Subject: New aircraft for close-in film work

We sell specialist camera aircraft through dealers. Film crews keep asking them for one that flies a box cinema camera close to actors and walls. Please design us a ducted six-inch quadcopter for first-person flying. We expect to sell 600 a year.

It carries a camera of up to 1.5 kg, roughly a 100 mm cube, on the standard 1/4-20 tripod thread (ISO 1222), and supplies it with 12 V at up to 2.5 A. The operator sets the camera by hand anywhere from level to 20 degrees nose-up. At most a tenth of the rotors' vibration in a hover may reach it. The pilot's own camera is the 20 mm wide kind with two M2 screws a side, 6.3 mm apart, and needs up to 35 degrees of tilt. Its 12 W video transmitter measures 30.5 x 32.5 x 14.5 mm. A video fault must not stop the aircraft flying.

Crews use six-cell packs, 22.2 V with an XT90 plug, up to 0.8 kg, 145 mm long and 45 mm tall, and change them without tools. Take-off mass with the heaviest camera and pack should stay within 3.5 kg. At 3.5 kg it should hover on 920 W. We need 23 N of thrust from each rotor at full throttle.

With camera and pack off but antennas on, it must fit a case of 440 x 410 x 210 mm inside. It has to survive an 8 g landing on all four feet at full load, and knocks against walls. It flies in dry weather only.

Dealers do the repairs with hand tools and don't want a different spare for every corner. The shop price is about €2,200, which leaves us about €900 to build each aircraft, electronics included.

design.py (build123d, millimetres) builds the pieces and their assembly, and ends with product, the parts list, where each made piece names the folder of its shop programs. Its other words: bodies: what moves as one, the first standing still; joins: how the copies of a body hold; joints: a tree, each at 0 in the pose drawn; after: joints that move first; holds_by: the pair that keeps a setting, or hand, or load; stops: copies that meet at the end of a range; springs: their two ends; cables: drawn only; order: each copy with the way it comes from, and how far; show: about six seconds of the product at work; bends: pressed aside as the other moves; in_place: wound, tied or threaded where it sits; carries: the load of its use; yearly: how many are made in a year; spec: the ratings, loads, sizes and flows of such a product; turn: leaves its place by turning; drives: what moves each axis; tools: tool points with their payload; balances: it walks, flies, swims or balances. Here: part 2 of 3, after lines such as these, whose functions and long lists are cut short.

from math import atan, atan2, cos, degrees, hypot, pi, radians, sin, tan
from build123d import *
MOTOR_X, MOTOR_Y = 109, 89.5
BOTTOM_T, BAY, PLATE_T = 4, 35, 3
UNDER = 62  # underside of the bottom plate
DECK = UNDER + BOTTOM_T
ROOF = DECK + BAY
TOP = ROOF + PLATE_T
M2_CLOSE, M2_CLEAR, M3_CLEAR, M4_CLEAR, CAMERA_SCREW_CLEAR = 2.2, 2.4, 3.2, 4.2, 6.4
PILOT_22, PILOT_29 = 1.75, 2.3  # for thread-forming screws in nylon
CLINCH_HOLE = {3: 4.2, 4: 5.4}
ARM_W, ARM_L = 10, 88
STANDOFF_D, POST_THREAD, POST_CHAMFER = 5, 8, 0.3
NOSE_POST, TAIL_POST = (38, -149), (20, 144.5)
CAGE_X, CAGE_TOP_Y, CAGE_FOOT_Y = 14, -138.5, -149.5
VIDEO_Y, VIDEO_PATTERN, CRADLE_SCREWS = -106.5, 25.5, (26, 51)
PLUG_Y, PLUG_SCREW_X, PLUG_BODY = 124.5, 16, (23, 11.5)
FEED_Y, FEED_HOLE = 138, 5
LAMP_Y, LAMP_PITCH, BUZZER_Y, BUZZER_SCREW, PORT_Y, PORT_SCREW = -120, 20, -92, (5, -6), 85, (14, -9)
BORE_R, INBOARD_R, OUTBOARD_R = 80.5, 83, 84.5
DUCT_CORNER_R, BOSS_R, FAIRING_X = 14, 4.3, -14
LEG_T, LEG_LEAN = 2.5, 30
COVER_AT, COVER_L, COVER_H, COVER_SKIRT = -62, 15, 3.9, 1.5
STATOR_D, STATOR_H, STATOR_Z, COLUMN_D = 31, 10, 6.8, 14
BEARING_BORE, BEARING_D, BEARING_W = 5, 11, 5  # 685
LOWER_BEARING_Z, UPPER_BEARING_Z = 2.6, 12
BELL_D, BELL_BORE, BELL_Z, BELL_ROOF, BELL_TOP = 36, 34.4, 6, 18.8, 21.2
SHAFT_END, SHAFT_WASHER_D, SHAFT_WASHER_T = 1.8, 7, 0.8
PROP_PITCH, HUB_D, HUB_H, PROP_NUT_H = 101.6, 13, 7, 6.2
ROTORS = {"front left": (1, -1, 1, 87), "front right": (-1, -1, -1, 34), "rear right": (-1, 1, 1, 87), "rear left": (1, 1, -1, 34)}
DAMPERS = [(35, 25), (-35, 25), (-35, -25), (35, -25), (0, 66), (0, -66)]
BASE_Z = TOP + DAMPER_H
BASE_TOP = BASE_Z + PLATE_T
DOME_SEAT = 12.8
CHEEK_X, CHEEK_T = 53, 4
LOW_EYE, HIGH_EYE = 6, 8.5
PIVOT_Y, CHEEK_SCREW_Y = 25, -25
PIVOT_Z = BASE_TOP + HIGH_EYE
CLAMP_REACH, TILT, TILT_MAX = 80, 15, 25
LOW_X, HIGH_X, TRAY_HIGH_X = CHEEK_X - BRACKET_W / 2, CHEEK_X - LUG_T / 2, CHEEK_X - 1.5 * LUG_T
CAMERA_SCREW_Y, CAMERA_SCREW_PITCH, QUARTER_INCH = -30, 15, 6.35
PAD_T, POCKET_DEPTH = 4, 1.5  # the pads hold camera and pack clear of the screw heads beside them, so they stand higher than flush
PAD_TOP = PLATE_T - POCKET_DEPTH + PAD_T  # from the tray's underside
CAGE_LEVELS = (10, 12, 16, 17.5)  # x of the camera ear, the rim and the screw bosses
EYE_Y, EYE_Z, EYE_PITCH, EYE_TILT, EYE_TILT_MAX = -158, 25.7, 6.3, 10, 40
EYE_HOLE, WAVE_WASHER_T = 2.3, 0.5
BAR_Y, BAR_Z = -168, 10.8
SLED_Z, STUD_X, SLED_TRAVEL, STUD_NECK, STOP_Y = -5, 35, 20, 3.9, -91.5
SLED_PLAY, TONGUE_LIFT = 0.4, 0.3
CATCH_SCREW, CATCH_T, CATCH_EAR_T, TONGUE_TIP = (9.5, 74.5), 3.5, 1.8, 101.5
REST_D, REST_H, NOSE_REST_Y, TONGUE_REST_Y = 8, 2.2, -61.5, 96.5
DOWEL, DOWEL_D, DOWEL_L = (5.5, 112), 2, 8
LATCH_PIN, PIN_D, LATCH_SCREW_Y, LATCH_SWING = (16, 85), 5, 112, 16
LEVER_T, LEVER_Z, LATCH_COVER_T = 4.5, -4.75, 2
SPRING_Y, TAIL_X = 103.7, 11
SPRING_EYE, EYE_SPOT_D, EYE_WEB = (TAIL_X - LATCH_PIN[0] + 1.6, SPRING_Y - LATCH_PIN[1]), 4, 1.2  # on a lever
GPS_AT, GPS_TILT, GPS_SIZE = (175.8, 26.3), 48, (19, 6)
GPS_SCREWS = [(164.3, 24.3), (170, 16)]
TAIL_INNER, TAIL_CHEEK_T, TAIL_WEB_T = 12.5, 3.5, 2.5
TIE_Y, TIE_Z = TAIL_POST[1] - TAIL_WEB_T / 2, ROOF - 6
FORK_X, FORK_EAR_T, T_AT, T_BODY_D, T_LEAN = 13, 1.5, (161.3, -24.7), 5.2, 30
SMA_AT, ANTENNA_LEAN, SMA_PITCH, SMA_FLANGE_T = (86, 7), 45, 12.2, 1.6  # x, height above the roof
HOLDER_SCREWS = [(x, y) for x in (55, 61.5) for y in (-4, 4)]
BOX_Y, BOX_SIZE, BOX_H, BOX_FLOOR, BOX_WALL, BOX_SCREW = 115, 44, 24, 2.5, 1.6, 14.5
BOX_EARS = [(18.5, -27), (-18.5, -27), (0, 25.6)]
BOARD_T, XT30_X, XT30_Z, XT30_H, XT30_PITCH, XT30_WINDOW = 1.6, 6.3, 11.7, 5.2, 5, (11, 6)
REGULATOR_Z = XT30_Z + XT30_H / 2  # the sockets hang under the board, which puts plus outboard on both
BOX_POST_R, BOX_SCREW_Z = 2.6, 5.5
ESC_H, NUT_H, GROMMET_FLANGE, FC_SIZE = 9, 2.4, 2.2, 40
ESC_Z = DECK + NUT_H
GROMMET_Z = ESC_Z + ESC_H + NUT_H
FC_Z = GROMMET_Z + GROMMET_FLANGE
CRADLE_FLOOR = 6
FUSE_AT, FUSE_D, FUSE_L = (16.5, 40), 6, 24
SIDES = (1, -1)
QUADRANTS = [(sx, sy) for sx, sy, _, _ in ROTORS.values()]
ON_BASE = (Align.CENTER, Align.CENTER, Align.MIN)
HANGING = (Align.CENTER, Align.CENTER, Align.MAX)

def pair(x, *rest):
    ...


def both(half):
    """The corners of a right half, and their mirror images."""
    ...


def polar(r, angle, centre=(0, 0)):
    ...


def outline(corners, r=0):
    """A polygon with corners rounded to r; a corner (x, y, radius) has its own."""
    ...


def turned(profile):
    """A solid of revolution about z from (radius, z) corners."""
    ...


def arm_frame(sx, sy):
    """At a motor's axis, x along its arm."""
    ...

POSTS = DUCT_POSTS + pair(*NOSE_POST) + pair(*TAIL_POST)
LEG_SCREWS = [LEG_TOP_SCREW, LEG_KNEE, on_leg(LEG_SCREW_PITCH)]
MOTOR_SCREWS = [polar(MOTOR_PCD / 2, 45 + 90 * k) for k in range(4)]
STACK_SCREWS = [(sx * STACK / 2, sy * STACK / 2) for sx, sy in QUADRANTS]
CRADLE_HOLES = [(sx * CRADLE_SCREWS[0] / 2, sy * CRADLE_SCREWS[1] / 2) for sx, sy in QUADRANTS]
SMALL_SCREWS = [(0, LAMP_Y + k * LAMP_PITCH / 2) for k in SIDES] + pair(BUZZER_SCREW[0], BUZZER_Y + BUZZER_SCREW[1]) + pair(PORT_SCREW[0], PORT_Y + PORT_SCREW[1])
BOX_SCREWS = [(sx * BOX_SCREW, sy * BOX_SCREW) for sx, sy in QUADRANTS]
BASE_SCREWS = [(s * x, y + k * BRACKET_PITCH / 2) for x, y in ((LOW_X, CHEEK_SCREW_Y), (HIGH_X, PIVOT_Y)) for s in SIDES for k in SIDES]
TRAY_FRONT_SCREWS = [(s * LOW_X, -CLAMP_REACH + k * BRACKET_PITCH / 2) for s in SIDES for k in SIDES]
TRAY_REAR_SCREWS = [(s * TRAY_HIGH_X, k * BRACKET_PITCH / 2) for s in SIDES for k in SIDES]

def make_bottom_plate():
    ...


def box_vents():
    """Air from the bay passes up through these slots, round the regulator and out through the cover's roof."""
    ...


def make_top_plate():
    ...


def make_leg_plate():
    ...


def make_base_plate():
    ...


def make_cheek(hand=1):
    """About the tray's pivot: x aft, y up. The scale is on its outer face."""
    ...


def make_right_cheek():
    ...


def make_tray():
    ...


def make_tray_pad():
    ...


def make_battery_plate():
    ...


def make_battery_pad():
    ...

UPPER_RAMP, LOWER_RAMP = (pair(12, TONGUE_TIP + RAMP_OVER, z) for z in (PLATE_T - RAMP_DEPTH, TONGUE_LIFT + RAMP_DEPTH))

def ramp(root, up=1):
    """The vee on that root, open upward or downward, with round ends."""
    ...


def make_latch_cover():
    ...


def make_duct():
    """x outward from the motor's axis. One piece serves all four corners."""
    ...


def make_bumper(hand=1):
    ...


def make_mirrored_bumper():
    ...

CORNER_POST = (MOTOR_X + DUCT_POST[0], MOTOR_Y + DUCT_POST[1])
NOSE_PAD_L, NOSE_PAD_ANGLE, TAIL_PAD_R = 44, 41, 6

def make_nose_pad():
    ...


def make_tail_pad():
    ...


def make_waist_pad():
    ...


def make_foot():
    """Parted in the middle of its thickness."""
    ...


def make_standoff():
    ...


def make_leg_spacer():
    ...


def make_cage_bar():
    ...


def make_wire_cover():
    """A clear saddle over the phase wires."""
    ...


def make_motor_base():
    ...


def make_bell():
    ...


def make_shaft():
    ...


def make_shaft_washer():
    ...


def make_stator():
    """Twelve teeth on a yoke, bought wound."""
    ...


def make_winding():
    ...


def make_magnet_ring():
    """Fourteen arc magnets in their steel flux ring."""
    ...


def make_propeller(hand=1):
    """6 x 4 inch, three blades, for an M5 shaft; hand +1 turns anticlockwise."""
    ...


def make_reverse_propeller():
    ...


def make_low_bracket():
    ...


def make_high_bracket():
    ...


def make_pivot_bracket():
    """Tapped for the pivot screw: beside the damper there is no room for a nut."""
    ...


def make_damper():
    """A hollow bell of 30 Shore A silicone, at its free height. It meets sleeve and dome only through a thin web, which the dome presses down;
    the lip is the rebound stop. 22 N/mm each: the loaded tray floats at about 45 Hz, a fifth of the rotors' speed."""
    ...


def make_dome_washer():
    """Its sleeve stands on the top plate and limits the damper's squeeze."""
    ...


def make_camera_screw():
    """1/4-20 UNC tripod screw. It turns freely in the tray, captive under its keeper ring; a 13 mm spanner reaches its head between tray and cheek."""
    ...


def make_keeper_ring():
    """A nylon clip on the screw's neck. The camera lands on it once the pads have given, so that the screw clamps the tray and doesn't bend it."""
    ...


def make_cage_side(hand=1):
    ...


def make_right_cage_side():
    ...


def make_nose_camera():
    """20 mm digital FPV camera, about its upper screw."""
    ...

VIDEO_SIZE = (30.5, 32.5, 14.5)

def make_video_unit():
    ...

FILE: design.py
def make_video_cradle():
    w, l, h = VIDEO_SIZE
    with BuildPart() as part:
        with BuildSketch():
            RectangleRounded(w + 4.5, CRADLE_SCREWS[1] + 6, 3)
            RectangleRounded(w - 8, l + 8, 3, mode=Mode.SUBTRACT)
        extrude(amount=CRADLE_FLOOR)
        with BuildSketch(Plane.XY.offset(CRADLE_FLOOR)):  # corner walls
            RectangleRounded(w + 4.5, l + 4.5, 3)
            RectangleRounded(w + 0.5, l + 0.5, 3, mode=Mode.SUBTRACT)
            Rectangle(w - 8, 2 * l, mode=Mode.SUBTRACT)
            Rectangle(2 * w, l - 10, mode=Mode.SUBTRACT)
        extrude(amount=8)
        clip = [(0.25, 0), (1.75, 0), (1.75, h + 3), (0.75, h + 3), (-0.6, h + 0.7), (-0.6, h + 0.2), (0.25, h + 0.2)]
        with BuildSketch(Plane.XZ.offset(2)):  # two clips, clear of the unit's socket
            for s in SIDES:
                add(outline([(s * (w / 2 + x), CRADLE_FLOOR + z) for x, z in clip]))
        extrude(amount=7)
        for s in SIDES:  # cheeks that close the nose behind the cage
            with BuildSketch(Plane.YZ.offset(s * CAGE_LEVELS[1])), Locations((-VIDEO_Y, 0)):
                add(outline([(-145, 0), (-145, 15.5), (-134, 23.5), (-133.5, 23.5), (-133.5, 0)]))
            extrude(amount=s * 2)
        with Locations(CRADLE_HOLES):
            Hole(PILOT_22 / 2)
    return part.part


# ---------------------------------------------------------------- battery latch
PIN_THREAD, PIN_CHAMFER = 9, 0.4
PIN_KEY, PIN_KEY_DEPTH = 2.5, 1.6  # a hexagon socket holds the stud while its lock nut goes on
PIN_PILOT = (PIN_KEY + 0.05, PIN_KEY_DEPTH + 0.2)
# head diameter and height; diameter and length of each step from the shoulder down to the head
SLIDE_STUD = (7.5, 3, [(11, -SLED_Z - PLATE_T - SLED_PLAY), (STUD_NECK, PLATE_T + SLED_PLAY)])  # the collar is wider than the keyhole, and so sets the slot level with the neck
STOP_STUD = (7, 3.5, [])
LATCH_STUD = (7.5, 3, [(PIN_D - 0.05, -SLED_Z + LATCH_COVER_T)])


def pin_profile(head_d, head_h, steps):
    """From the M3 tip to the head; z = 0 is the shoulder."""
    profile, z = [(1.15, PIN_THREAD), (1.5, PIN_THREAD - 0.35), (1.5, 0)], 0
    for d, length in steps:
        profile += [(d / 2, z)] if z else [(d / 2 - PIN_CHAMFER, 0), (d / 2, -PIN_CHAMFER)]
        profile += [(d / 2, z - length)]
        z -= length
    return profile + [(head_d / 2, z), (head_d / 2, z - head_h + PIN_CHAMFER), (head_d / 2 - PIN_CHAMFER, z - head_h)]


def make_pin(*sizes):
    profile = pin_profile(*sizes)
    end, (pilot_d, pilot_depth) = profile[-1][1], PIN_PILOT
    with BuildPart() as part:
        add(turned([(0, PIN_THREAD), *profile, (pilot_d / 2, end), (pilot_d / 2, end + pilot_depth), (0, end + pilot_depth + pilot_d / 2 / tan(radians(59)))]))
        with BuildSketch(Plane.XY.offset(end)):
            RegularPolygon(PIN_KEY / 2, 6, major_radius=False)
        extrude(amount=PIN_KEY_DEPTH, mode=Mode.SUBTRACT)
    return part.part


def make_slide_stud():
    return make_pin(*SLIDE_STUD)


def make_stop_stud():
    return make_pin(*STOP_STUD)


def make_latch_pin():
    return make_pin(*LATCH_STUD)


def make_lever():
    """The left lever about its pin; turned over, it is the right one."""
    inner = TAIL_X - LATCH_PIN[0]
    with BuildPart() as part:
        with BuildSketch():
            add(outline([(-4.2, -4.2, 4), (12, -4.2, 3), (19, -11, 3), (19, -23), (25, -23), (25, -9, 4), (15, 2.5, 4), (4, 4.2, 3), (1.5, 12, 4), (-1, 23.5), (inner, 23.5, 0.5),
                         (inner, 16.5, 0.5), (-3.2, 14.6, 1.1), (-3.2, 11.4, 1.1), (-7, 9.5, 0.4), (-4.2, 3.5, 3)], 1.5))  # hook and tail
        extrude(amount=LEVER_T / 2, both=True)
        Hole(PIN_D / 2)
        with Locations(SPRING_EYE):  # thinned from both faces so that the spring's hook closes round it
            Hole(1.5 / 2)
            with Locations(Pos(0, 0, EYE_WEB / 2), Pos(0, 0, -EYE_WEB / 2) * Rot(180, 0, 0)):
                Cylinder(EYE_SPOT_D / 2, LEVER_T, align=ON_BASE, mode=Mode.SUBTRACT)
    return part.part


def make_catch():
    """Its barbs lie behind the levers' hooks; its screws' heads lie on the thin ears, short of the pad's face."""
    with BuildPart() as part:
        extrude(outline(both([(12.5, 68), (12.5, 78.5), (9, 82.3)]), 2), amount=-CATCH_EAR_T)
        with BuildSketch(Plane.XY.offset(-CATCH_EAR_T)):
            add(outline(both([(6.3, 68), (6.3, 82.3)]), 1.2))
            add(outline(both([(4, 70.5), (4, 79.8)]), 1.2), mode=Mode.SUBTRACT)
        extrude(amount=CATCH_EAR_T - CATCH_T)
        with BuildSketch(Plane.XY.offset(TONGUE_LIFT)):  # the tongue
            add(outline(both([(7, 79.3, 0.5), (7, 93.9, 1.1), (11.2, 96, 0.4), (11.2, 97.3, 0.6), (6.5, TONGUE_TIP)]), 1.1))
        extrude(amount=PLATE_T - TONGUE_LIFT)
        add([ramp(UPPER_RAMP), ramp(LOWER_RAMP, -1)], mode=Mode.SUBTRACT)
        extrude(outline(both([(7, 79.3), (7, 82.3)]), 0.5), amount=TONGUE_LIFT)
        with Locations(pair(*CATCH_SCREW)):
            Hole(M3_CLEAR / 2)
    return part.part


def lever_point(x, y, angle):
    return polar(hypot(x, y), degrees(atan2(y, x)) - angle, LATCH_PIN)


def make_latch_block():
    """Spaces the cover, and stops the levers' tails shut and open."""
    lip = lever_point(-2.2, 22, LATCH_SWING)[0] + 1.5  # the tail's rounded tip
    with BuildPart() as part:
        extrude(outline(both([(TAIL_X, 106.5), (TAIL_X, 110.3), (lip, 110.3), (lip, 103), (lip + 3, 103), (lip + 3, 111), (16, 116)]), 1.1), amount=SLED_Z)
        with Locations((0, LATCH_SCREW_Y)):
            Hole(M3_CLEAR / 2)
        with Locations(pair(*DOWEL)):
            Hole(DOWEL_D / 2)
    return part.part


def make_dowel():
    r = DOWEL_D / 2
    return turned([(0, 0), (r - 0.2, 0), (r, 0.2), (r, DOWEL_L - 0.2), (r - 0.2, DOWEL_L), (0, DOWEL_L)])


def make_rest():
    return turned([(0, 0), (REST_D / 2, 0), (REST_D / 2 - 0.65, -REST_H), (0, -REST_H)])


SPRING_D, SPRING_WIRE = 4, 0.5


def make_latch_spring():
    """Pulls the tails together with 3.4 N, and with 10 N when both are open; its hooks, not drawn, hang in their eyes."""
    return make_ring(SPRING_D - 2 * SPRING_WIRE, SPRING_D, 2 * TAIL_X)


# ---------------------------------------------------------------- tail
def make_tail_bracket():
    """Heights from the bottom plate's underside."""
    x, y = TAIL_POST
    roof = BOTTOM_T + BAY
    with BuildPart() as part:
        with BuildSketch(Plane.XY.offset(BOTTOM_T)):
            with Locations(pair(x, y)):
                Circle(3.9)
            with Locations((0, y)):
                Rectangle(2 * x, TAIL_WEB_T)
        extrude(amount=BAY)
        for s in SIDES:
            with BuildSketch(Plane.YZ.offset(s * TAIL_INNER)):
                add(outline([(y, BOTTOM_T), (156, BOTTOM_T), (161, 9), (171, 10.5, 2), (179.5, 17, 2), (179.5, 23, 2), (163, roof + 2, 2), (150.5, roof + 2), (150.5, roof), (y, roof)]))
                add(outline([(150, 14), (159, 14), (159, 30), (155, 34), (150, 34)], 1.5), mode=Mode.SUBTRACT)
            extrude(amount=s * TAIL_CHEEK_T)
        with Locations((0, y + 5.75, BOTTOM_T)):  # shelf for the control receiver
            Box(2 * TAIL_INNER, 11.5, 2.5, align=ON_BASE)
        with Locations((0, y, roof - 5), (0, y, BOTTOM_T + 6.5)):  # cable windows
            Box(12, TAIL_WEB_T + 0.1, 10, mode=Mode.SUBTRACT)
        with Locations(pair(x, y)):
            Hole(STANDOFF_D / 2 + 0.2)
        with Locations([Pos(0, *p) * Rot(0, 90, 0) for p in GPS_SCREWS]):
            Hole(M3_CLEAR / 2)
    return part.part


GPS_FRAME = Pos(0, *GPS_AT) * Rot(GPS_TILT - 90, 0, 0)  # z out of the receiver's face, y down its slope


def make_gps_holder():
    size, depth = GPS_SIZE
    with BuildPart() as part:
        with Locations((0, 0, -1.5)):
            Box(2 * TAIL_INNER, 24, 13, align=HANGING)
        chamfer(part.edges().filter_by(Axis.X).group_by(Axis.Z)[0], 2.5)
        Box(size + 0.5, size + 0.5, depth, align=HANGING, mode=Mode.SUBTRACT)
        with Locations((0, -12, 0)):  # way for the lead
            Box(8, 8, 2 * depth, mode=Mode.SUBTRACT)
        with Locations((0, 0, -depth - 2)):
            Box(9, 24, 8, align=HANGING, mode=Mode.SUBTRACT)
        with Locations((0, 11.2, 0)):  # thumb tab
            Cylinder(3.2, 1.6, align=HANGING)
        Box(size + 0.5, size + 0.5, depth, align=HANGING, mode=Mode.SUBTRACT)
        with Locations([GPS_FRAME.inverse() * Pos(0, *p) * Rot(0, 90, 0) for p in GPS_SCREWS]):
            Hole(PILOT_29 / 2)
    return part.part


def make_gps():
    size, depth = GPS_SIZE
    with BuildPart() as part:
        Box(size, size, depth, align=HANGING)
        fillet(part.edges().filter_by(Axis.Z), 1.2)
        chamfer(part.edges().group_by(Axis.Z)[-1], 0.6)
    return part.part


def make_receiver():
    with BuildPart() as part:
        Box(18, 11, 1.2, align=ON_BASE)
        Box(10, 8, 3.2, align=ON_BASE)
    return part.part


def make_antenna_fork():
    """Heights from the bottom plate's underside; the T antenna snaps into its two eyes."""
    x, y = TAIL_POST
    with BuildPart() as part:
        for s in SIDES:
            extrude(outline([(s * 11, y - 6), (s * 24, y - 6), (s * 25, y + 1), (s * 18, y + 5.5), (s * 11, y + 5.5)], 2), amount=-FORK_EAR_T)
            extrude(Plane.YZ.offset(s * FORK_X) * outline([(y - 5, 0), (y + 5.5, 0), (y + 13.5, -5), (y + 14, -12), (y + 3.5, -15.5)]), amount=2.2, both=True)
            with BuildSketch(Plane.YZ.offset(s * FORK_X)):
                with Locations(T_AT):
                    Circle(5.2)
                    Rectangle(9, 16, rotation=T_LEAN, align=(Align.CENTER, Align.MIN))
                    Circle(T_BODY_D / 2 - 0.1, mode=Mode.SUBTRACT)  # grips the antenna's soft body
                    add(outline(both([(T_BODY_D / 2 - 0.5, 0), (T_BODY_D / 2 - 0.5, -2.5), (3.6, -6)])), rotation=T_LEAN, mode=Mode.SUBTRACT)
            extrude(amount=1.5, both=True)
        with Locations((0, y + 1.5, 0)):
            Box(2 * FORK_X, 8, 4, align=HANGING)
        with Locations(pair(x, y)):
            Hole(M3_CLEAR / 2)
    return part.part


def make_feed_grommet():
    r = FEED_HOLE / 2
    return turned([(1.5, -1), (r + 1, -1), (r + 1, 0), (r, 0), (r, BOTTOM_T), (r + 1, BOTTOM_T), (r + 1, BOTTOM_T + 1), (1.5, BOTTOM_T + 1)])


def make_cable_tie():
    """Drawn tight round the leads inside the tail bracket; its head can't pass the window, and so takes a pull on them."""
    with BuildPart() as part:
        with BuildSketch(Plane.XZ):
            SlotOverall(10.4, 4)
            with Locations((6, 0)):
                RectangleRounded(4, 4.5, 0.5)
            SlotOverall(8.4, 2, mode=Mode.SUBTRACT)
        extrude(amount=2.5)
    return part.part


def make_t_antenna():
    """The rod lies along z, the feed along y."""
    half = [(T_BODY_D / 2, 0), (T_BODY_D / 2, 15), (2, 19), (0.8, 19), (0.8, 62), (1.7, 62), (2.1, 68), (1.7, 74), (0, 74.5)]
    with BuildPart() as part:
        add(turned(half + [(r, -z) for r, z in reversed(half[1:])]))
        with Locations(Rot(-90, 0, 0)):
            add(turned([(0, 0), (2.5, 0), (2.5, 3), (1.6, 6), (1.5, 13), (0, 13)]))
    return part.part


# ---------------------------------------------------------------- video antennas
SMA_FRAME = Pos(SMA_AT[0], 0, SMA_AT[1]) * Rot(0, ANTENNA_LEAN, 0)  # z along the antenna
SMA_D = 6.35  # 1/4-36 UNS


def make_antenna_holder():
    """Heights from the roof; its tab is screwed under the top plate."""
    at = lambda across, along: polar(across, -ANTENNA_LEAN, polar(along, 90 - ANTENNA_LEAN, SMA_AT))
    with BuildPart() as part:
        with BuildSketch(Plane.XZ):
            add(outline([(51, -7), (51, 0), (65.4, 0), (65.4, 2), at(-9, -1.5), at(-7.5, 0), at(6, 0), (86.6, 2.7), (85, 2.7), at(-5, -4), (68.5, -4), (65.5, -7)]))
        extrude(amount=9, both=True)
        with BuildSketch(Plane.XY.offset(2.7)):  # narrows between the ducts
            with Locations((60, 9.2), (60, -9.2)):
                Rectangle(40, 5)
        extrude(amount=-10, mode=Mode.SUBTRACT)
        with Locations(SMA_FRAME):
            Cylinder(4.4 / 2, 5, align=HANGING, mode=Mode.SUBTRACT)
            with Locations([(0, k * SMA_PITCH / 2) for k in SIDES]):
                Cylinder(PILOT_22 / 2, 5.5, align=HANGING, mode=Mode.SUBTRACT)
        with Locations(HOLDER_SCREWS):
            Hole(PILOT_22 / 2)
    return part.part


def make_sma_socket():
    with BuildPart() as part:
        with BuildSketch():
            SlotOverall(17, 6.6, rotation=90)
        extrude(amount=SMA_FLANGE_T)
        add(turned([(0, -8), (1.3, -8), (1.3, -5), (2, -5), (2, 0), (SMA_D / 2, 0), (SMA_D / 2, 11), (0, 11)]))
        with Locations([(0, k * SMA_PITCH / 2) for k in SIDES]):
            Hole(M2_CLEAR / 2)
    return part.part


def make_antenna_nut():
    with BuildPart() as part:
        with BuildSketch(Plane.XY.offset(6)):
            RegularPolygon(4, 6, major_radius=False)
        extrude(amount=8.5)
        Cylinder(SMA_D / 2, 11, align=ON_BASE, mode=Mode.SUBTRACT)
    return part.part


def make_antenna():
    return turned([(0, 14.5), (3.8, 14.5), (3.6, 24), (3.3, 24), (3, 31), (2.7, 31), (2.6, 36), (2, 37), (2, 91), (3, 93), (7, 93, 1), (6.7, 107.5, 1.2), (0, 107.5)])


# ---------------------------------------------------------------- power box and boards
def box_plan(inset=0):
    h = BOX_SIZE / 2 - inset
    cut, waist = 2.2 - 0.6 * inset, 0.4 * inset
    quarter = [(h - 2.5, 5.5 + waist), (h, 9 + waist), (h, h - cut), (h - cut, h)]
    return outline(both([(x, -y) for x, y in reversed(quarter)] + quarter), 0.8)

def make_box_base():
    with BuildPart() as part:
        with BuildSketch() as plan:
            add(box_plan())
            for x, y in BOX_EARS:
                with Locations((x, y * 0.88)):
                    SlotCenterToCenter(abs(y) * 0.24, 9, rotation=90)
            with Locations((0, 18.5)):
                RectangleRounded(49, 9, 3)
            add(box_vents(), mode=Mode.SUBTRACT)
        extrude(amount=BOX_FLOOR)
        with Locations(BOX_SCREWS):
            Cylinder(3.4, BOX_SCREW_Z + 2, align=ON_BASE)
            Cylinder(BOX_POST_R, REGULATOR_Z, align=ON_BASE)
            Hole(M2_CLEAR / 2)
            Cylinder(2.3, BOX_SCREW_Z, align=ON_BASE, mode=Mode.SUBTRACT)
        with Locations(pair(XT30_X, (BOX_SIZE - BOX_WALL) / 2, BOX_FLOOR)):  # the wall under each socket, with an air outlet
            Box(XT30_WINDOW[0] - 0.6, BOX_WALL, XT30_Z - XT30_WINDOW[1] / 2 - BOX_FLOOR, align=ON_BASE)
            Box(7, BOX_WALL, 2.5, align=ON_BASE, mode=Mode.SUBTRACT)
        with Locations([(x, y, BOX_FLOOR) for x, y in BOX_EARS]):
            CounterSinkHole(M3_CLEAR / 2, 6.72 / 2, counter_sink_angle=90)
    return part.part


def make_box_cover():
    def roof(inset):
        h, top = BOX_SIZE / 2 - inset, BOX_H - inset
        return outline(both([(h + 1, 0), (h + 1, top - 4.5), (h - 6, top)]))

    with BuildPart() as room:
        extrude(box_plan(BOX_WALL), amount=BOX_H)
        extrude(Plane.XZ * roof(BOX_WALL), amount=BOX_SIZE, both=True, mode=Mode.INTERSECT)
        with Locations([(x, y, REGULATOR_Z + BOARD_T) for x, y in BOX_SCREWS]):  # screw bosses
            Cylinder(BOX_POST_R, BOX_H, align=ON_BASE, mode=Mode.SUBTRACT)
    with BuildPart() as part:
        with BuildSketch(Plane.XY.offset(BOX_FLOOR)):
            add(box_plan())
            for s in SIDES:  # ribs on the front
                add(outline([(s * 10 + x, y - BOX_SIZE / 2) for x, y in both([(1, -0.8), (1.8, 0), (1.8, 1)])]))
        extrude(amount=BOX_H)
        extrude(Plane.XZ * roof(0), amount=BOX_SIZE, both=True, mode=Mode.INTERSECT)
        extrude(Plane.YZ * outline(both([(23, 0), (23, BOX_H - 2.2), (20.5, BOX_H)])), amount=BOX_SIZE, both=True, mode=Mode.INTERSECT)
        add(room.part, mode=Mode.SUBTRACT)
        with Locations([(x, y, REGULATOR_Z + BOARD_T) for x, y in BOX_SCREWS]):
            Cylinder(PILOT_22 / 2, 6.5, align=ON_BASE, mode=Mode.SUBTRACT)
        with Locations(pair(XT30_X, BOX_SIZE / 2, XT30_Z + XT30_WINDOW[1] / 2)):  # open below, to pass over the sockets
            Box(XT30_WINDOW[0], 6, BOX_H, align=HANGING, mode=Mode.SUBTRACT)
        with Locations(pair(14.8, BOX_SIZE / 2, BOX_FLOOR)):  # low vents, aft and in the waists
            Box(3.5, 6, 2.5, align=ON_BASE, mode=Mode.SUBTRACT)
        with Locations((0, 0, BOX_FLOOR)):
            Box(BOX_SIZE, 8, 1.5, align=ON_BASE, mode=Mode.SUBTRACT)
        with BuildSketch(Plane.XY.offset(BOX_H)):  # the warm air over the board leaves by these
            with Locations((0, 14), (0, -14)), GridLocations(3.2, 0, 4, 1):
                Rectangle(1.2, 10)
            with Locations(pair(7.5, 16)):
                Circle(0.75)
        extrude(amount=-2 * BOX_WALL, mode=Mode.SUBTRACT)
        with BuildSketch(Plane.XY.offset(BOX_H)):  # grooves
            add(outline(both([(6, -8), (9.5, -4.5), (9.5, 4.5), (6, 8)])))
            offset(amount=-0.8, mode=Mode.SUBTRACT)
            SlotOverall(12, 10, rotation=90)
            SlotOverall(10.4, 8.4, rotation=90, mode=Mode.SUBTRACT)
            for sx, sy in QUADRANTS:
                with Locations([(sx * 12, sy * y) for y in (10, 15)]):
                    Rectangle(8, 0.8, rotation=45 * sx * sy)
        extrude(amount=-0.4, mode=Mode.SUBTRACT)
    return part.part


REGULATOR_SIZE, XT30_LEG, XT30_LEG_Y = (34.6, 38), 1.7, 13.8


def make_regulator_board():
    with BuildPart() as part:
        with BuildSketch():
            RectangleRounded(*REGULATOR_SIZE, 2)
        extrude(amount=BOARD_T)
        with Locations(BOX_SCREWS):
            Hole(M2_CLEAR / 2)
        with Locations(pair(XT30_X, XT30_LEG_Y)), Locations(pair(XT30_PITCH / 2, 0)):
            Hole(XT30_LEG / 2)
    return part.part


def xt30_face(grow=0):
    """The keyed mouth of an XT30: the square end, at +x, is plus."""
    x, y = 4.3 + grow, 1.9 + grow
    return outline([(x, -y), (x, y), (-x, y, 1.5), (-x, -y, 1.5)], 0.3)


def make_xt30_socket(outlet=False):
    """Board-mounted XT30, its mouth at z = 0: pins in a shroud take the pack in, sleeves that no finger reaches give 12 V out."""
    with BuildPart() as part:
        if outlet:
            with Locations((0, 0, -6)):
                Box(10.2, XT30_H, 4, align=HANGING)
            Box(XT30_PITCH, 1.4, 6, align=HANGING)
            with Locations((-XT30_PITCH / 2, 0)):  # the square end is plus; sleeves and pins are of opposite hands
                Box(1.9, 3.8, 6, align=(Align.MAX, Align.CENTER, Align.MAX))
            with Locations(pair(XT30_PITCH / 2, 0)):
                Cylinder(1.9, 6, align=HANGING)
                Cylinder(1, 6, align=HANGING, mode=Mode.SUBTRACT)
        else:
            Box(10.2, XT30_H, 10, align=HANGING)
            extrude(xt30_face(0.05), amount=-6, mode=Mode.SUBTRACT)
            with Locations(pair(XT30_PITCH / 2, 0, -1)):
                Cylinder(1, 5, align=HANGING)
        with Locations([Pos(x, 0, XT30_LEG_Y - BOX_SIZE / 2) * Rot(90, 0, 0) for x in (XT30_PITCH / 2, -XT30_PITCH / 2)]):  # solder legs
            Cylinder(XT30_LEG / 2 - 0.1, 5.2, align=ON_BASE)
    return part.part


def make_xt30_plug():
    with BuildPart() as part:
        Box(10.2, XT30_H, 3.5, align=ON_BASE)
        extrude(xt30_face(), amount=-5.9)
        with Locations(pair(XT30_PITCH / 2, 0)):
            Cylinder(1, 6, align=HANGING, mode=Mode.SUBTRACT)
    return part.part


GROMMET_NECK = 4


def make_flight_controller():
    with BuildPart() as part:
        with BuildSketch():
            RectangleRounded(FC_SIZE, FC_SIZE, 3)
        extrude(amount=BOARD_T)
        with Locations(STACK_SCREWS):
            Hole(GROMMET_NECK / 2)
    return part.part


def make_grommet():
    a, b = GROMMET_FLANGE, GROMMET_FLANGE + BOARD_T
    return turned([(1.5, 0), (3, 0), (3, a), (GROMMET_NECK / 2, a), (GROMMET_NECK / 2, b), (3, b), (3, a + b), (1.5, a + b)])


ESC_PAD_X, ESC_PAD_Y, ESC_BATTERY = 26, 12, (9, 29)


def make_speed_controller():
    with BuildPart() as part:
        with BuildSketch():
            RectangleRounded(44, 46, 3)
        extrude(amount=ESC_H)
        with Locations((0, 0, ESC_H)), GridLocations(3, 0, 7, 1):  # heat sink fins
            Box(1.5, 46, 2.5, align=HANGING, mode=Mode.SUBTRACT)
        with Locations((22, 0, 6)):  # socket for the flight controller's lead
            Box(8, 11, 3, mode=Mode.SUBTRACT)
        with Locations((0, 4, 1)):
            Box(2 * ESC_PAD_X + 4, 56, BOARD_T, align=ON_BASE)
        with Locations([(sx * ESC_PAD_X, sy * ESC_PAD_Y + k * 5, 1) for sx, sy in QUADRANTS for k in (-1, 0, 1)] + pair(*ESC_BATTERY, 1)):  # solder pads
            Box(3.6, 3.6, BOARD_T + 0.8, align=ON_BASE)
        with Locations(STACK_SCREWS):
            Hole(M3_CLEAR / 2)
    return part.part


CAPACITOR_Y = 40


def make_capacitor():
    return turned([(0, 0), (6.25, 0, 0.6), (6.25, 2), (5.8, 2.6), (6.25, 3.2), (6.25, 25, 0.6), (0, 25)])


def make_lead_fuse():
    return turned([(0, 0), (1.2, 0), (FUSE_D / 2, 2), (FUSE_D / 2, FUSE_L - 2), (1.2, FUSE_L), (0, FUSE_L)])


def make_battery_plug():
    """Panel XT90, its mouth downward at z = 0: the square end, at +x, is plus, and the chamfered end minus."""
    with BuildPart() as part:
        with BuildSketch():
            RectangleRounded(42, 16.6, 3)
        extrude(amount=3.3)
        with BuildSketch():
            RectangleRounded(*PLUG_BODY, 1.5)
        extrude(amount=16)
        extrude(outline([(10, -4.3), (10, 4.3), (-8, 4.3), (-10, 2), (-10, -2), (-8, -4.3)], 0.5), amount=11, mode=Mode.SUBTRACT)
        with Locations(pair(5.5, 0, 2)):
            Cylinder(2.25, 17, align=ON_BASE)
        with Locations([Pos(x, 0) * Rot(180, 0, 0) for x in (PLUG_SCREW_X, -PLUG_SCREW_X)]):
            CounterSinkHole(M3_CLEAR / 2, 6.72 / 2, counter_sink_angle=90)
    return part.part


def make_module(size, centre, screws):
    """A small bought board with two M2 pillars, which hangs under the top plate."""
    with BuildPart() as part:
        with Locations((*centre, -3)):
            Box(*size, 1.2, align=HANGING)
        with Locations(screws):
            Cylinder(2.5, 3, align=HANGING)
            Hole(1)
    return part.part


def make_lamp():
    with BuildPart() as part:
        add(make_module((10, 26), (0, 0), [(0, k * LAMP_PITCH / 2) for k in SIDES]))
        with Locations((0, 0, -3)), GridLocations(0, 5, 1, 3):
            Box(3.5, 3.5, 1.5, align=ON_BASE)
    return part.part


def make_buzzer():
    with BuildPart() as part:
        add(make_module((15, 14), (0, -2), pair(*BUZZER_SCREW)))
        with Locations((0, 0, -3)):
            Cylinder(4, 2.8, align=ON_BASE)
    return part.part


def make_usb_port():
    with BuildPart() as part:
        add(make_module((33, 18), (0, -3.5), pair(*PORT_SCREW)))
        with BuildSketch(Plane.XY.offset(-3)):  # USB-C
            SlotOverall(9, 3.3, rotation=90)
            SlotOverall(8.3, 2.6, rotation=90, mode=Mode.SUBTRACT)
        extrude(amount=5.5)
    return part.part


# ---------------------------------------------------------------- standard parts
def make_ring(bore, d, height):
    with BuildPart() as part:
        Cylinder(d / 2, height, align=ON_BASE)
        Hole(bore / 2)
    return part.part


def make_screw(head, d, length, key, tip=None):
    """head: its (radius, z) corners from the shank to the axis."""
    tip_r, tip_l = tip or (0.38 * d, 0.12 * d)
    with BuildPart() as part:
        add(turned([(0, -length), (tip_r, -length), (d / 2, tip_l - length), *head]))
        with BuildSketch(Plane.XY.offset(head[-1][1])):
            RegularPolygon(key / 2, 6, major_radius=False)
        extrude(amount=-0.36 * d, mode=Mode.SUBTRACT)
    return part.part


def make_button(d, length):
    """ISO 7380"""
    r, h = 0.95 * d, 0.55 * d
    return make_screw([(d / 2, 0), (r, 0), (r, 0.15 * h), (0.82 * r, 0.68 * h, 0.6 * d), (0.45 * r, h), (0, h)], d, length, {3: 2, 4: 2.5}[d])


def make_countersunk(d, length, head_d=None, tip=None):
    """ISO 10642"""
    r = (head_d or 2.24 * d) / 2
    return make_screw([(d / 2, d / 2 - r), (r, 0), (0, 0)], d, length, 0.65 * d, tip)


def make_pan(d, length, head_d, h, tip=None):
    """ISO 7045, and pan-head tapping screws."""
    return make_screw([(d / 2, 0), (head_d / 2, 0), (head_d / 2, h, 0.55 * h), (0, h)], d, length, 0.65 * d, tip)


def make_nut(d, flats, height, collar=0):
    with BuildPart() as part:
        with BuildSketch():
            RegularPolygon(flats / 2, 6, major_radius=False)
        extrude(amount=height)
        if collar:
            add(turned([(0, height), (0.47 * flats, height), (0.47 * flats, height + collar, 0.6), (0, height + collar)]))
        Hole(d / 2)
    return part.part


def make_propeller_nut():
    """M5, with a flange and a nylon insert."""
    with BuildPart() as part:
        add(make_nut(5, 8, PROP_NUT_H - 1.5, 1.5))
        add(turned([(2.5, 0), (5.9, 0), (5.9, 0.9), (4, 1.6), (2.5, 1.6)]))
    return part.part


def make_press_nut(d, body_d, height):
    return turned([(d / 2, -0.9), (CLINCH_HOLE[d] / 2, -0.9), (CLINCH_HOLE[d] / 2, 0), (body_d / 2, 0), (body_d / 2, height), (d / 2, height)])


def make_o_ring(bore, cord):
    with BuildPart() as part:
        Torus((bore + cord) / 2, cord / 2)
    return part.part


# ---------------------------------------------------------------- places
UP, DOWN = Rot(0, 0, 0), Rot(180, 0, 0)  # a screw's head above, or below, the work
ARMS = [arm_frame(*q) for q in QUADRANTS]
MOTORS = [Pos(0, 0, DECK) * arm for arm in ARMS]
SPINS = [Pos(sx * MOTOR_X, sy * MOTOR_Y, DECK) * Rot(0, 0, angle) for sx, sy, _, angle in ROTORS.values()]
LEGS = [Pos(0, 0, UNDER) * arm * Rot(90, 0, 0) for arm in ARMS]  # x along the arm, y up
DUCTS = [Pos(sx * MOTOR_X, sy * MOTOR_Y, UNDER) * Rot(0, 0, 90 - 90 * sx) for sx, sy in QUADRANTS]
HALVES = [Rot(0, 0, 0), Rot(0, 0, 180)]  # left, right
OUTWARD = {1: Rot(0, 90, 0), -1: Rot(0, -90, 0)}
TRAY = Pos(0, PIVOT_Y, PIVOT_Z) * Rot(-TILT, 0, 0)
EYE = Pos(0, EYE_Y, UNDER + EYE_Z) * Rot(-EYE_TILT, 0, 0)
EYE_SCREWS = [EYE * Pos(s * CAGE_LEVELS[1], 0, z) * OUTWARD[s] for s in SIDES for z in (0, -EYE_PITCH)]
BOX = Pos(0, BOX_Y, TOP)
SMAS = [half * Pos(0, 0, ROOF) * SMA_FRAME for half in HALVES]
GPS = Pos(0, 0, UNDER) * GPS_FRAME
XT30S = [BOX * Pos(s * XT30_X, BOX_SIZE / 2, XT30_Z) * Rot(-90, 0, 0) for s in SIDES]
T_ANTENNA = Pos(0, T_AT[0], UNDER + T_AT[1]) * Rot(90 + T_LEAN, 0, 0) * Rot(0, 90, 0)
CHEEK_SCREWS = [Pos(0, CHEEK_SCREW_Y, BASE_TOP + LOW_EYE), Pos(0, PIVOT_Y, PIVOT_Z), TRAY * Pos(0, -CLAMP_REACH, HIGH_EYE - LOW_EYE)]
WASHER_T, PLUG_FLANGE = 0.8, 3.3


def outside_cheek(place, s, lift=0):
    return place * Pos(s * (CHEEK_X + CHEEK_T + lift), 0, 0) * OUTWARD[s]


def nose_pad_place(s):
    x, y = polar(1.5, -NOSE_PAD_ANGLE, polar(BOSS_R, -90 - NOSE_PAD_ANGLE, (CORNER_POST[0], -CORNER_POST[1])))
    along = Vector(-s * cos(radians(NOSE_PAD_ANGLE)), sin(radians(NOSE_PAD_ANGLE)), 0)
    return Plane((s * x, y, DECK + BAY / 2), x_dir=along, z_dir=(-s * along.Y, -abs(along.X), 0)).location


if __name__ == "__main__":
    m3x6, m3x8, m3x10, m4x10, m4x14, m4x18 = [make_button(d, length) for d, length in ((3, 6), (3, 8), (3, 10), (4, 10), (4, 14), (4, 18))]
    m3_nut, m3_lock, m5_lock = make_nut(3, 5.5, NUT_H), make_nut(3, 5.5, NUT_H, 1.6), make_propeller_nut()
    m3_press, m4_press, m4_washer, m4_wave = make_press_nut(3, 6.3, 1.5), make_press_nut(4, 7.9, 2), make_ring(4.3, 9, WASHER_T), make_ring(4.3, 9, WAVE_WASHER_T)
    tap22, tap22_long, tap29 = make_pan(2.2, 6.5, 4.2, 1.8, (0.2, 1.76)), make_pan(2.2, 9.5, 4.2, 1.8, (0.2, 1.76)), make_pan(2.9, 9.5, 5.5, 2.4, (0.3, 2.3))
    tap22x16 = make_pan(2.2, 16, 4.2, 1.8, (0.2, 1.76))
    m2_wave, m2x6, flat3x6, flat3x8, flat3x12, flat3x30 = make_ring(2.2, 5, WAVE_WASHER_T), make_pan(2, 6, 4, 1.6), *[make_countersunk(3, n) for n in (6, 8, 12, 30)]
    flat22 = make_countersunk(2.2, 9.5, 4.4, (0.2, 1.76))
    standoff, duct, bumper, mirrored_bumper = make_standoff(), make_duct(), make_bumper(), make_mirrored_bumper()
    nose_pad, tail_pad, waist_pad, tray_pad = make_nose_pad(), make_tail_pad(), make_waist_pad(), make_tray_pad()
    leg_plate, leg_spacer, foot, wire_cover = make_leg_plate(), make_leg_spacer(), make_foot(), make_wire_cover()
    motor_base, stator, winding, magnet_ring, bell, shaft = make_motor_base(), make_stator(), make_winding(), make_magnet_ring(), make_bell(), make_shaft()
    inner_ring, outer_ring, o_ring, shaft_washer = make_ring(BEARING_BORE, 6.9, BEARING_W), make_ring(7.3, BEARING_D, BEARING_W), make_o_ring(BEARING_BORE, 1), make_shaft_washer()
    propeller, reverse_propeller = make_propeller(), make_reverse_propeller()
    low_bracket, high_bracket, pivot_bracket, damper, dome = make_low_bracket(), make_high_bracket(), make_pivot_bracket(), make_damper(), make_dome_washer()
    slide_stud, latch_pin, lever, dowel, rest, grommet = make_slide_stud(), make_latch_pin(), make_lever(), make_dowel(), make_rest(), make_grommet()
    holder, sma, antenna_nut, antenna = make_antenna_holder(), make_sma_socket(), make_antenna_nut(), make_antenna()
    bearing_zs = (LOWER_BEARING_Z, UPPER_BEARING_Z)
    assembly = Compound(children=[
        Pos(0, 0, UNDER) * make_bottom_plate(),  # Bottom plate-1
        Pos(0, 0, ROOF) * make_top_plate(),  # Top plate-1
        *[Pos(x, y, DECK) * standoff for x, y in POSTS],  # Standoff
        *[Pos(x, y, UNDER) * DOWN * m3x10 for x, y in POSTS[:10]],  # Bottom screw
        *[Pos(x, y, UNDER - FORK_EAR_T) * DOWN * m3x10 for x, y in POSTS[10:]],  # Bottom screw
        *[Pos(x, y, TOP) * m3x8 for x, y in POSTS + pair(CAGE_X, CAGE_TOP_Y)],  # Top screw
        *[place * duct for place in DUCTS],  # Duct
        *[place * bumper for place in DUCTS[1::2]],  # Bumper
        *[place * mirrored_bumper for place in DUCTS[::2]],  # Mirrored bumper
        *[nose_pad_place(s) * nose_pad for s in SIDES],  # Nose pad
        *[Pos(0, 0, DECK + BAY / 2) * Rot(0, turn, 0) * tail_pad for turn in (0, 180)],  # Tail pad
        *[half * Pos(MOTOR_X, MOTOR_Y - OUTBOARD_R, UNDER) * Rot(90, 0, 0) * waist_pad for half in HALVES],  # Waist pad
        *[leg * Pos(0, 0, z) * leg_plate for leg in LEGS for z in (ARM_W / 2, -ARM_W / 2 - LEG_T)],  # Leg plate
        *[leg * Pos(u, z, -ARM_W / 2) * leg_spacer for leg in LEGS for u, z in LEG_SCREWS],  # Leg spacer
        *[leg * foot for leg in LEGS],  # Foot
        *[leg * Pos(u, z) * way * Pos(0, 0, ARM_W / 2 + LEG_T) * m3x6 for leg in LEGS for way in (UP, DOWN) for u, z in LEG_SCREWS],  # Leg screw
        *[motor * Pos(COVER_AT, 0, 0) * wire_cover for motor in MOTORS],  # Wire cover
        *[motor * motor_base for motor in MOTORS],  # Motor base
        *[motor * Pos(0, 0, STATOR_Z) * stator for motor in MOTORS],  # Stator
        *[motor * Pos(0, 0, STATOR_Z) * winding for motor in MOTORS],  # Winding
        *[motor * Pos(0, 0, z) * outer_ring for motor in MOTORS for z in bearing_zs],  # Bearing outer ring
        *[motor * Pos(x, y, -BOTTOM_T) * DOWN * m3x8 for motor in MOTORS for x, y in MOTOR_SCREWS],  # Motor screw
        *[spin * Pos(0, 0, z) * inner_ring for spin in SPINS for z in bearing_zs],  # Bearing inner ring
        *[spin * shaft for spin in SPINS],  # Shaft
        *[spin * bell for spin in SPINS],  # Bell
        *[spin * Pos(0, 0, STATOR_Z) * magnet_ring for spin in SPINS],  # Magnet ring
        *[spin * Pos(0, 0, (SHAFT_END + LOWER_BEARING_Z) / 2) * o_ring for spin in SPINS],  # Preload ring
        *[spin * Pos(0, 0, SHAFT_END - SHAFT_WASHER_T) * shaft_washer for spin in SPINS],  # Shaft washer
        *[spin * Pos(0, 0, SHAFT_END - SHAFT_WASHER_T) * DOWN * m3x6 for spin in SPINS],  # Shaft screw
        *[spin * Pos(0, 0, BELL_TOP) * propeller for spin in SPINS[::2]],  # Propeller
        *[spin * Pos(0, 0, BELL_TOP) * reverse_propeller for spin in SPINS[1::2]],  # Reverse propeller
        *[spin * Pos(0, 0, BELL_TOP + HUB_H) * m5_lock for spin in SPINS],  # Propeller nut
        Pos(0, 0, BASE_Z) * make_base_plate(),  # Base plate-1
        *[Pos(x, y, TOP) * damper for x, y in DAMPERS],  # Damper
        *[Pos(x, y, TOP) * dome for x, y in DAMPERS],  # Dome washer
        *[Pos(x, y, TOP + DOME_SEAT) * m4x18 for x, y in DAMPERS],  # Damper screw
        *[Pos(x, y, ROOF) * DOWN * m4_press for x, y in DAMPERS],  # Damper nut
        *[Pos(s * LOW_X, CHEEK_SCREW_Y, BASE_TOP) * half * low_bracket for s, half in zip(SIDES, HALVES)],  # Low bracket
        *[TRAY * Pos(s * LOW_X, -CLAMP_REACH, HIGH_EYE) * half * DOWN * low_bracket for s, half in zip(SIDES, HALVES)],  # Low bracket
        *[Pos(s * HIGH_X, PIVOT_Y, BASE_TOP) * high_bracket for s in SIDES],  # High bracket
        *[TRAY * Pos(s * TRAY_HIGH_X, 0, HIGH_EYE) * half * DOWN * pivot_bracket for s, half in zip(SIDES, HALVES)],  # Pivot bracket
        *[Pos(x, y, BASE_Z) * DOWN * m3x6 for x, y in BASE_SCREWS],  # Base screw
        Plane.YZ.location * Pos(PIVOT_Y, PIVOT_Z, CHEEK_X) * make_cheek(),  # Left cheek-1
        Plane.YZ.location * Pos(PIVOT_Y, PIVOT_Z, -CHEEK_X) * make_right_cheek(),  # Right cheek-1
        *[outside_cheek(place, s) * m4_washer for place in CHEEK_SCREWS[::2] for s in SIDES],  # Cheek washer
        *[outside_cheek(CHEEK_SCREWS[1], s) * m4_wave for s in SIDES],  # Pivot washer
        *[outside_cheek(CHEEK_SCREWS[0], s, WASHER_T) * m4x10 for s in SIDES],  # Cheek screw
        *[outside_cheek(CHEEK_SCREWS[1], s, WAVE_WASHER_T) * m4x14 for s in SIDES],  # Pivot screw
        *[outside_cheek(CHEEK_SCREWS[2], s, WASHER_T) * m4x10 for s in SIDES],  # Clamp screw
        TRAY * Pos(0, 0, HIGH_EYE) * make_tray(),  # Tray-1
        TRAY * Pos(0, 0, HIGH_EYE + PLATE_T - POCKET_DEPTH) * tray_pad,  # Tray pad-1
        TRAY * Pos(0, 0, HIGH_EYE + PAD_TOP) * Rot(0, 180, 0) * tray_pad,  # Tray pad-2
        *[TRAY * Pos(x, y, HIGH_EYE + PLATE_T) * m3x6 for x, y in TRAY_FRONT_SCREWS],  # Tray screw
        *[TRAY * Pos(x, y, HIGH_EYE + PLATE_T) * flat3x6 for x, y in TRAY_REAR_SCREWS],  # Flush tray screw
        TRAY * Pos(0, CAMERA_SCREW_Y, HIGH_EYE) * make_camera_screw(),  # Camera screw-1
        TRAY * Pos(0, CAMERA_SCREW_Y, HIGH_EYE + PLATE_T) * make_keeper_ring(),  # Keeper ring-1
        Pos(0, 0, UNDER) * make_cage_side(),  # Left cage side-1
        Pos(0, 0, UNDER) * make_right_cage_side(),  # Right cage side-1
        Pos(-CAGE_LEVELS[1], BAR_Y, UNDER + BAR_Z) * OUTWARD[1] * make_cage_bar(),  # Cage bar-1
        *[Pos(s * CAGE_LEVELS[2], BAR_Y, UNDER + BAR_Z) * OUTWARD[s] * m3x10 for s in SIDES],  # Bar screw
        *[Pos(x, y, UNDER) * DOWN * m3x8 for x, y in pair(CAGE_X, CAGE_FOOT_Y)],  # Cage screw
        EYE * make_nose_camera(),  # Nose camera-1
        *[place * m2_wave for place in EYE_SCREWS],  # Nose camera washer
        *[place * Pos(0, 0, WAVE_WASHER_T) * m2x6 for place in EYE_SCREWS],  # Nose camera screw
        Pos(0, VIDEO_Y, DECK) * make_video_cradle(),  # Video cradle-1
        Pos(0, VIDEO_Y, DECK + CRADLE_FLOOR) * make_video_unit(),  # Video unit-1
        *[Pos(x, VIDEO_Y + y, UNDER) * DOWN * flat22 for x, y in CRADLE_HOLES],  # Cradle screw
        Pos(0, 0, UNDER + SLED_Z) * make_battery_plate(),  # Battery plate-1
        Pos(0, 0, UNDER + SLED_Z - PAD_T) * make_battery_pad(),  # Battery pad-1
        Pos(0, 0, UNDER + SLED_Z) * make_catch(),  # Catch-1
        *[Pos(x, y, UNDER + SLED_Z - CATCH_EAR_T) * DOWN * m3x6 for x, y in pair(*CATCH_SCREW)],  # Catch screw
        *[Pos(x, y, UNDER + SLED_Z + PLATE_T) * m3_press for x, y in pair(*CATCH_SCREW)],  # Catch nut
        Pos(0, NOSE_REST_Y, UNDER + SLED_Z + PLATE_T) * DOWN * rest,  # Rest-1
        Pos(0, TONGUE_REST_Y, UNDER) * rest,  # Rest-2
        *[Pos(x, y, UNDER) * slide_stud for x, y in pair(STUD_X, 0)],  # Slide stud
        Pos(0, STOP_Y, UNDER) * make_stop_stud(),  # Stop stud-1
        *[Pos(x, y, UNDER) * latch_pin for x, y in pair(*LATCH_PIN)],  # Latch pin
        *[Pos(s * LATCH_PIN[0], LATCH_PIN[1], UNDER + LEVER_Z + LEVER_T / 2) * Rot(0, 90 - 90 * s, 0) * lever for s in SIDES],  # Latch lever
        Pos(-TAIL_X, SPRING_Y, UNDER + LEVER_Z + LEVER_T / 2) * OUTWARD[1] * make_latch_spring(),  # Latch spring-1
        Pos(0, 0, UNDER) * make_latch_block(),  # Latch block-1
        *[Pos(x, y, UNDER + SLED_Z) * dowel for x, y in pair(*DOWEL)],  # Latch dowel
        Pos(0, 0, UNDER + SLED_Z - LATCH_COVER_T) * make_latch_cover(),  # Latch cover-1
        Pos(0, LATCH_SCREW_Y, UNDER + SLED_Z - LATCH_COVER_T) * DOWN * make_button(3, 16),  # Latch screw-1
        *[Pos(x, y, DECK) * m3_lock for x, y in pair(STUD_X, 0) + [(0, STOP_Y)] + pair(*LATCH_PIN) + [(0, LATCH_SCREW_Y)] + pair(PLUG_SCREW_X, PLUG_Y)],  # Deck nut
        Pos(0, PLUG_Y, UNDER - PLUG_FLANGE) * make_battery_plug(),  # Battery plug-1
        *[Pos(x, y, UNDER - PLUG_FLANGE) * DOWN * flat3x12 for x, y in pair(PLUG_SCREW_X, PLUG_Y)],  # Plug screw
        *[Pos(x, y, UNDER) * DOWN * flat3x30 for x, y in STACK_SCREWS],  # Stack screw
        *[Pos(x, y, z) * m3_nut for z in (DECK, ESC_Z + ESC_H) for x, y in STACK_SCREWS],  # Stack nut
        Pos(0, 0, ESC_Z) * make_speed_controller(),  # Speed controller-1
        Pos(0, CAPACITOR_Y, DECK + 6.25) * Rot(-90, 0, 0) * make_capacitor(),  # Capacitor-1
        Pos(*FUSE_AT, DECK + FUSE_D / 2) * Rot(-90, 0, 0) * make_lead_fuse(),  # Lead fuse-1
        Pos(0, 0, FC_Z) * make_flight_controller(),  # Flight controller-1
        *[Pos(x, y, GROMMET_Z) * grommet for x, y in STACK_SCREWS],  # Grommet
        *[Pos(x, y, FC_Z + BOARD_T + GROMMET_FLANGE) * m3_lock for x, y in STACK_SCREWS],  # Stack lock nut
        Pos(0, 0, UNDER) * make_tail_bracket(),  # Tail bracket-1
        GPS * make_gps_holder(),  # GPS holder-1
        GPS * make_gps(),  # GPS receiver-1

        *[Pos(s * (TAIL_INNER + TAIL_CHEEK_T), y, UNDER + z) * OUTWARD[s] * tap29 for s in SIDES for y, z in GPS_SCREWS],  # GPS screw
        Pos(0, TAIL_POST[1] + 7.5, DECK + 2.5) * make_receiver(),  # Control receiver-1
        Pos(0, 0, UNDER) * make_antenna_fork(),  # Antenna fork-1
        T_ANTENNA * make_t_antenna(),  # T antenna-1
        Pos(0, FEED_Y, UNDER) * make_feed_grommet(),  # Feed grommet-1
        Pos(0, TIE_Y, TIE_Z) * make_cable_tie(),  # Cable tie-1
        *[half * Pos(0, 0, ROOF) * holder for half in HALVES],  # Antenna holder
        *[half * Pos(x, y, TOP) * tap22_long for half in HALVES for x, y in HOLDER_SCREWS],  # Holder screw
        *[place * sma for place in SMAS],  # SMA socket
        *[place * Pos(0, k * SMA_PITCH / 2, SMA_FLANGE_T) * tap22 for place in SMAS for k in SIDES],  # Socket screw
        *[place * antenna_nut for place in SMAS],  # Antenna nut
        *[place * antenna for place in SMAS],  # Video antenna
        BOX * make_box_base(),  # Box base-1
        BOX * make_box_cover(),  # Box cover-1
        BOX * Pos(0, 0, REGULATOR_Z) * make_regulator_board(),  # Regulator board-1
        XT30S[0] * make_xt30_socket(),  # XT30 socket-1
        XT30S[1] * make_xt30_socket(outlet=True),  # XT30 outlet-1
        XT30S[0] * make_xt30_plug(),  # XT30 plug-1
        *[BOX * Pos(x, y, BOX_SCREW_Z) * DOWN * tap22x16 for x, y in BOX_SCREWS],  # Box screw
        *[BOX * Pos(x, y, BOX_FLOOR) * flat3x8 for x, y in BOX_EARS],  # Box ear screw
        *[Pos(x, BOX_Y + y, ROOF) * DOWN * m3_press for x, y in BOX_EARS],  # Box nut
        Pos(0, LAMP_Y, ROOF) * make_lamp(),  # Status lamp-1
        Pos(0, BUZZER_Y, ROOF) * make_buzzer(),  # Buzzer-1
        Pos(0, PORT_Y, ROOF) * make_usb_port(),  # USB port-1
        *[Pos(x, y, TOP) * m2x6 for x, y in SMALL_SCREWS],  # Module screw
    ])


# ---------------------------------------------------------------- product
def copies(name, *numbers):
    return [f"{name}-{n}" for n in numbers]


def every(name, count):
    return copies(name, *range(1, count + 1))


def xyz(place, *point):
    return [round(v, 3) for v in (place * Pos(*point)).position]


def way(place, *direction):
    return [round(v, 4) for v in (place * Pos(*direction)).position - place.position]


def put(names, direction=None, travel=30):
    names = [names] if isinstance(names, str) else names
    return {"put": names, "from": list(direction), "travel": travel} if direction else {"put": names}


def made(folder, material, finish, **more):
    return {"folder": folder, "material": material, "finish": finish, **more}


def bought(name, finish="blackened steel", **more):
    return {"bought": name, "finish": finish, **more}


def thread(d, pitch, start, end, male=False):
    return {"male": male, "d": d, "pitch": pitch, "from": list(start), "to": list(end)}


def post_threads(length, depth):
    return [thread(3, 0.5, (0, 0, 0), (0, 0, depth)), thread(3, 0.5, (0, 0, length), (0, 0, length - depth))]


def cable(d, finish, points, first="frame"):
    """A lead through the points; it leaves the body named first."""
    ways = [(Vector(points[min(k + 1, len(points) - 1)]) - Vector(p)).normalized() if k == 0 else
            (Vector(p) - Vector(points[k - 1])).normalized() + ((Vector(points[k + 1]) - Vector(p)).normalized() if k + 1 < len(points) else Vector())
            for k, p in enumerate(points)]
    return {"d": d, "finish": finish, "through": [[first if k == 0 else "frame", list(p), [round(v, 3) for v in w.normalized()]] for k, (p, w) in enumerate(zip(points, ways))]}


def loom(cores, points):
    """Signal wires side by side."""
    return [cable(0.9, f"{colour} rubber", [(x + (cores - 1) / 2 - k, y, z) for x, y, z in points]) for k, colour in enumerate(("black", "red", "white", "yellow")[:cores])]


def service_loop(at, along, out, drift):
    """One turn of slack that leaves at and comes back beside it: along and out are a radius long."""
    turn = [(Vector(along) * sin(k * pi / 2) + Vector(out) * (1 - cos(k * pi / 2)) + Vector(drift) * (k / 4)) for k in range(5)]
    return [tuple(round(v, 2) for v in Vector(at) + step) for step in turn]


POLARITY = [(1, "red rubber"), (-1, "black rubber")]
CARBON = "phenolic laminate"
NYLON = "PA12"
RING_NYLON = "PA6"
ALLOY, HARD_ALLOY, BRASS, STAINLESS, SPRING_STEEL = "aluminium 6061-T6", "aluminium 7075-T6", "brass C360", "stainless steel 303", "spring steel"
TITANIUM = "titanium grade 5"
RUBBER, FOAM = "rubber NR", "foam"
WEAVE, BLACK, SOOT, GREY, BLUE, YELLOW = "#47484a plastic", "#141415 plastic", "#2d2d2e plastic", "#38383a plastic", "#2e4c7c anodised aluminium", "#f0a818 plastic"
ANODISED, GRAPHITE = "#2a2a2c anodised aluminium", "#47484a anodised aluminium"
STATOR = "wound stator of brushless outrunner motor 3110, 1600 rpm/V, 25 V 55 A"
VIDEO_ANTENNA = "5.8 GHz antenna, left-hand circular, SMA plug"
ABOVE, BELOW, LEFT, RIGHT, AFT = (0, 0, 1), (0, 0, -1), (1, 0, 0), (-1, 0, 0), (0, 1, 0)
PIN_THREADS = [thread(3, 0.5, (0, 0, PIN_THREAD), (0, 0, 1.5), male=True)]
PAD_Z, FC_PLUG_Z = ESC_Z + 1 + BOARD_T + 0.8, FC_Z + BOARD_T + 1.5
FC_EDGE, FC_PLUG_X = FC_SIZE / 2, 5.2
XT30_SOCKETS = ["XT30 socket-1", "XT30 outlet-1"]
SOCKET_TAIL = xyz(SMAS[0], 0, 0, -8)
FUSE_ENDS = [(FUSE_AT[0], FUSE_AT[1] + y, DECK + FUSE_D / 2) for y in (0, FUSE_L)]


def motor_steps(n):
    """Rotor and propeller are each balanced before they are fitted, which has no step here"""
    lower, upper = 2 * n - 1, 2 * n
    return [
        {"group": f"rotor {n}", "steps": [put(f"Bell-{n}"), put(f"Shaft-{n}", BELOW, 35), put(f"Magnet ring-{n}", BELOW, 20)]},
        {"group": f"motor {n}", "steps": [
            put(f"Motor base-{n}"), put([f"Bearing outer ring-{lower}", f"Bearing inner ring-{lower}"], BELOW, 10),
            put([f"Bearing outer ring-{upper}", f"Bearing inner ring-{upper}"], ABOVE, 10), put([f"Stator-{n}", f"Winding-{n}"], ABOVE, 15),
            put(f"@rotor {n}", ABOVE, 20), put(f"Preload ring-{n}", BELOW, 5), put(f"Shaft washer-{n}", BELOW, 5), put(f"Shaft screw-{n}", BELOW, 10)]},
        put(f"@motor {n}", ABOVE), put(copies("Motor screw", *range(4 * n - 3, 4 * n + 1)), BELOW, 10)]


def leg_steps(n):
    near, far = way(LEGS[n - 1], 0, 0, 1), way(LEGS[n - 1], 0, 0, -1)
    return [
        {"group": f"leg {n}", "steps": [
            put(f"Leg plate-{2 * n - 1}"), put(copies("Leg spacer", *range(3 * n - 2, 3 * n + 1)), far, 12),
            put(copies("Leg screw", *range(6 * n - 5, 6 * n - 2)), near, 8), put(f"Foot-{n}", far, 12)]},
        put(f"@leg {n}", near, 16), put(f"Leg plate-{2 * n}", far, 5), put(copies("Leg screw", *range(6 * n - 2, 6 * n + 1)), far, 8)]


def phase_wire(n, k):
    sx, sy = QUADRANTS[n]
    across, pad = 2.5 * k * sx * sy, (sx * ESC_PAD_X, sy * (ESC_PAD_Y + 5 * k), PAD_Z + 1.1)
    run = [(-11, across, 4.2), (-22, across, 1.8), (-34, across, 1.3), (-50, across, 1.3), (-72, across, 1.3), (-86, across, 1.4), (-101, 1.3 * across, 7.5)]
    return cable(2.3, "black rubber", [xyz(MOTORS[n], *p) for p in run] + [pad])


def box_lead(s, colour, *end):
    """From the XT30 plug over the tail and forward through the bay."""
    return cable(1.8, colour, [xyz(XT30S[0], s * XT30_PITCH / 2, 0, 3.5), (XT30_X + s * 2.3 - 0.5, 145, TOP + 11), (3 + s * 2, 151, TOP + 3), (s * 3.4, 151, ROOF - 2.5), (s * 3.1, 146, TIE_Z),
                               (s * 3.1, TIE_Y, TIE_Z), (s * 3.1, TIE_Y - 4, TIE_Z), (s * 9, 124, TIE_Z), (s * 15, 105, UNDER + 26), *end])


product = {
    "name": "Ducted 6-inch cinelifter quadcopter",
    "yearly": 600,
    "pieces": {
        "Bottom plate": made("bottom_plate", HARD_ALLOY, GRAPHITE),
        "Leg plate": made("leg_plate", HARD_ALLOY, GRAPHITE),
        "Top plate": made("top_plate", CARBON, WEAVE),
        "Base plate": made("base_plate", CARBON, WEAVE),
        "Left cheek": made("left_cheek", CARBON, WEAVE),
        "Right cheek": made("right_cheek", CARBON, WEAVE),
        "Tray": made("tray", CARBON, WEAVE),
        "Battery plate": made("battery_plate", CARBON, WEAVE),
        "Latch cover": made("latch_cover", CARBON, WEAVE),
        "Duct": made("duct", "PC", BLACK),
        "Bumper": made("bumper", FOAM, SOOT),
        "Mirrored bumper": made("mirrored_bumper", FOAM, SOOT),
        "Nose pad": made("nose_pad", FOAM, SOOT),
        "Tail pad": made("tail_pad", FOAM, SOOT),
        "Waist pad": made("waist_pad", FOAM, SOOT),
        "Tray pad": made("tray_pad", RUBBER, "#575755 plastic"),
        "Battery pad": made("battery_pad", RUBBER, GREY),
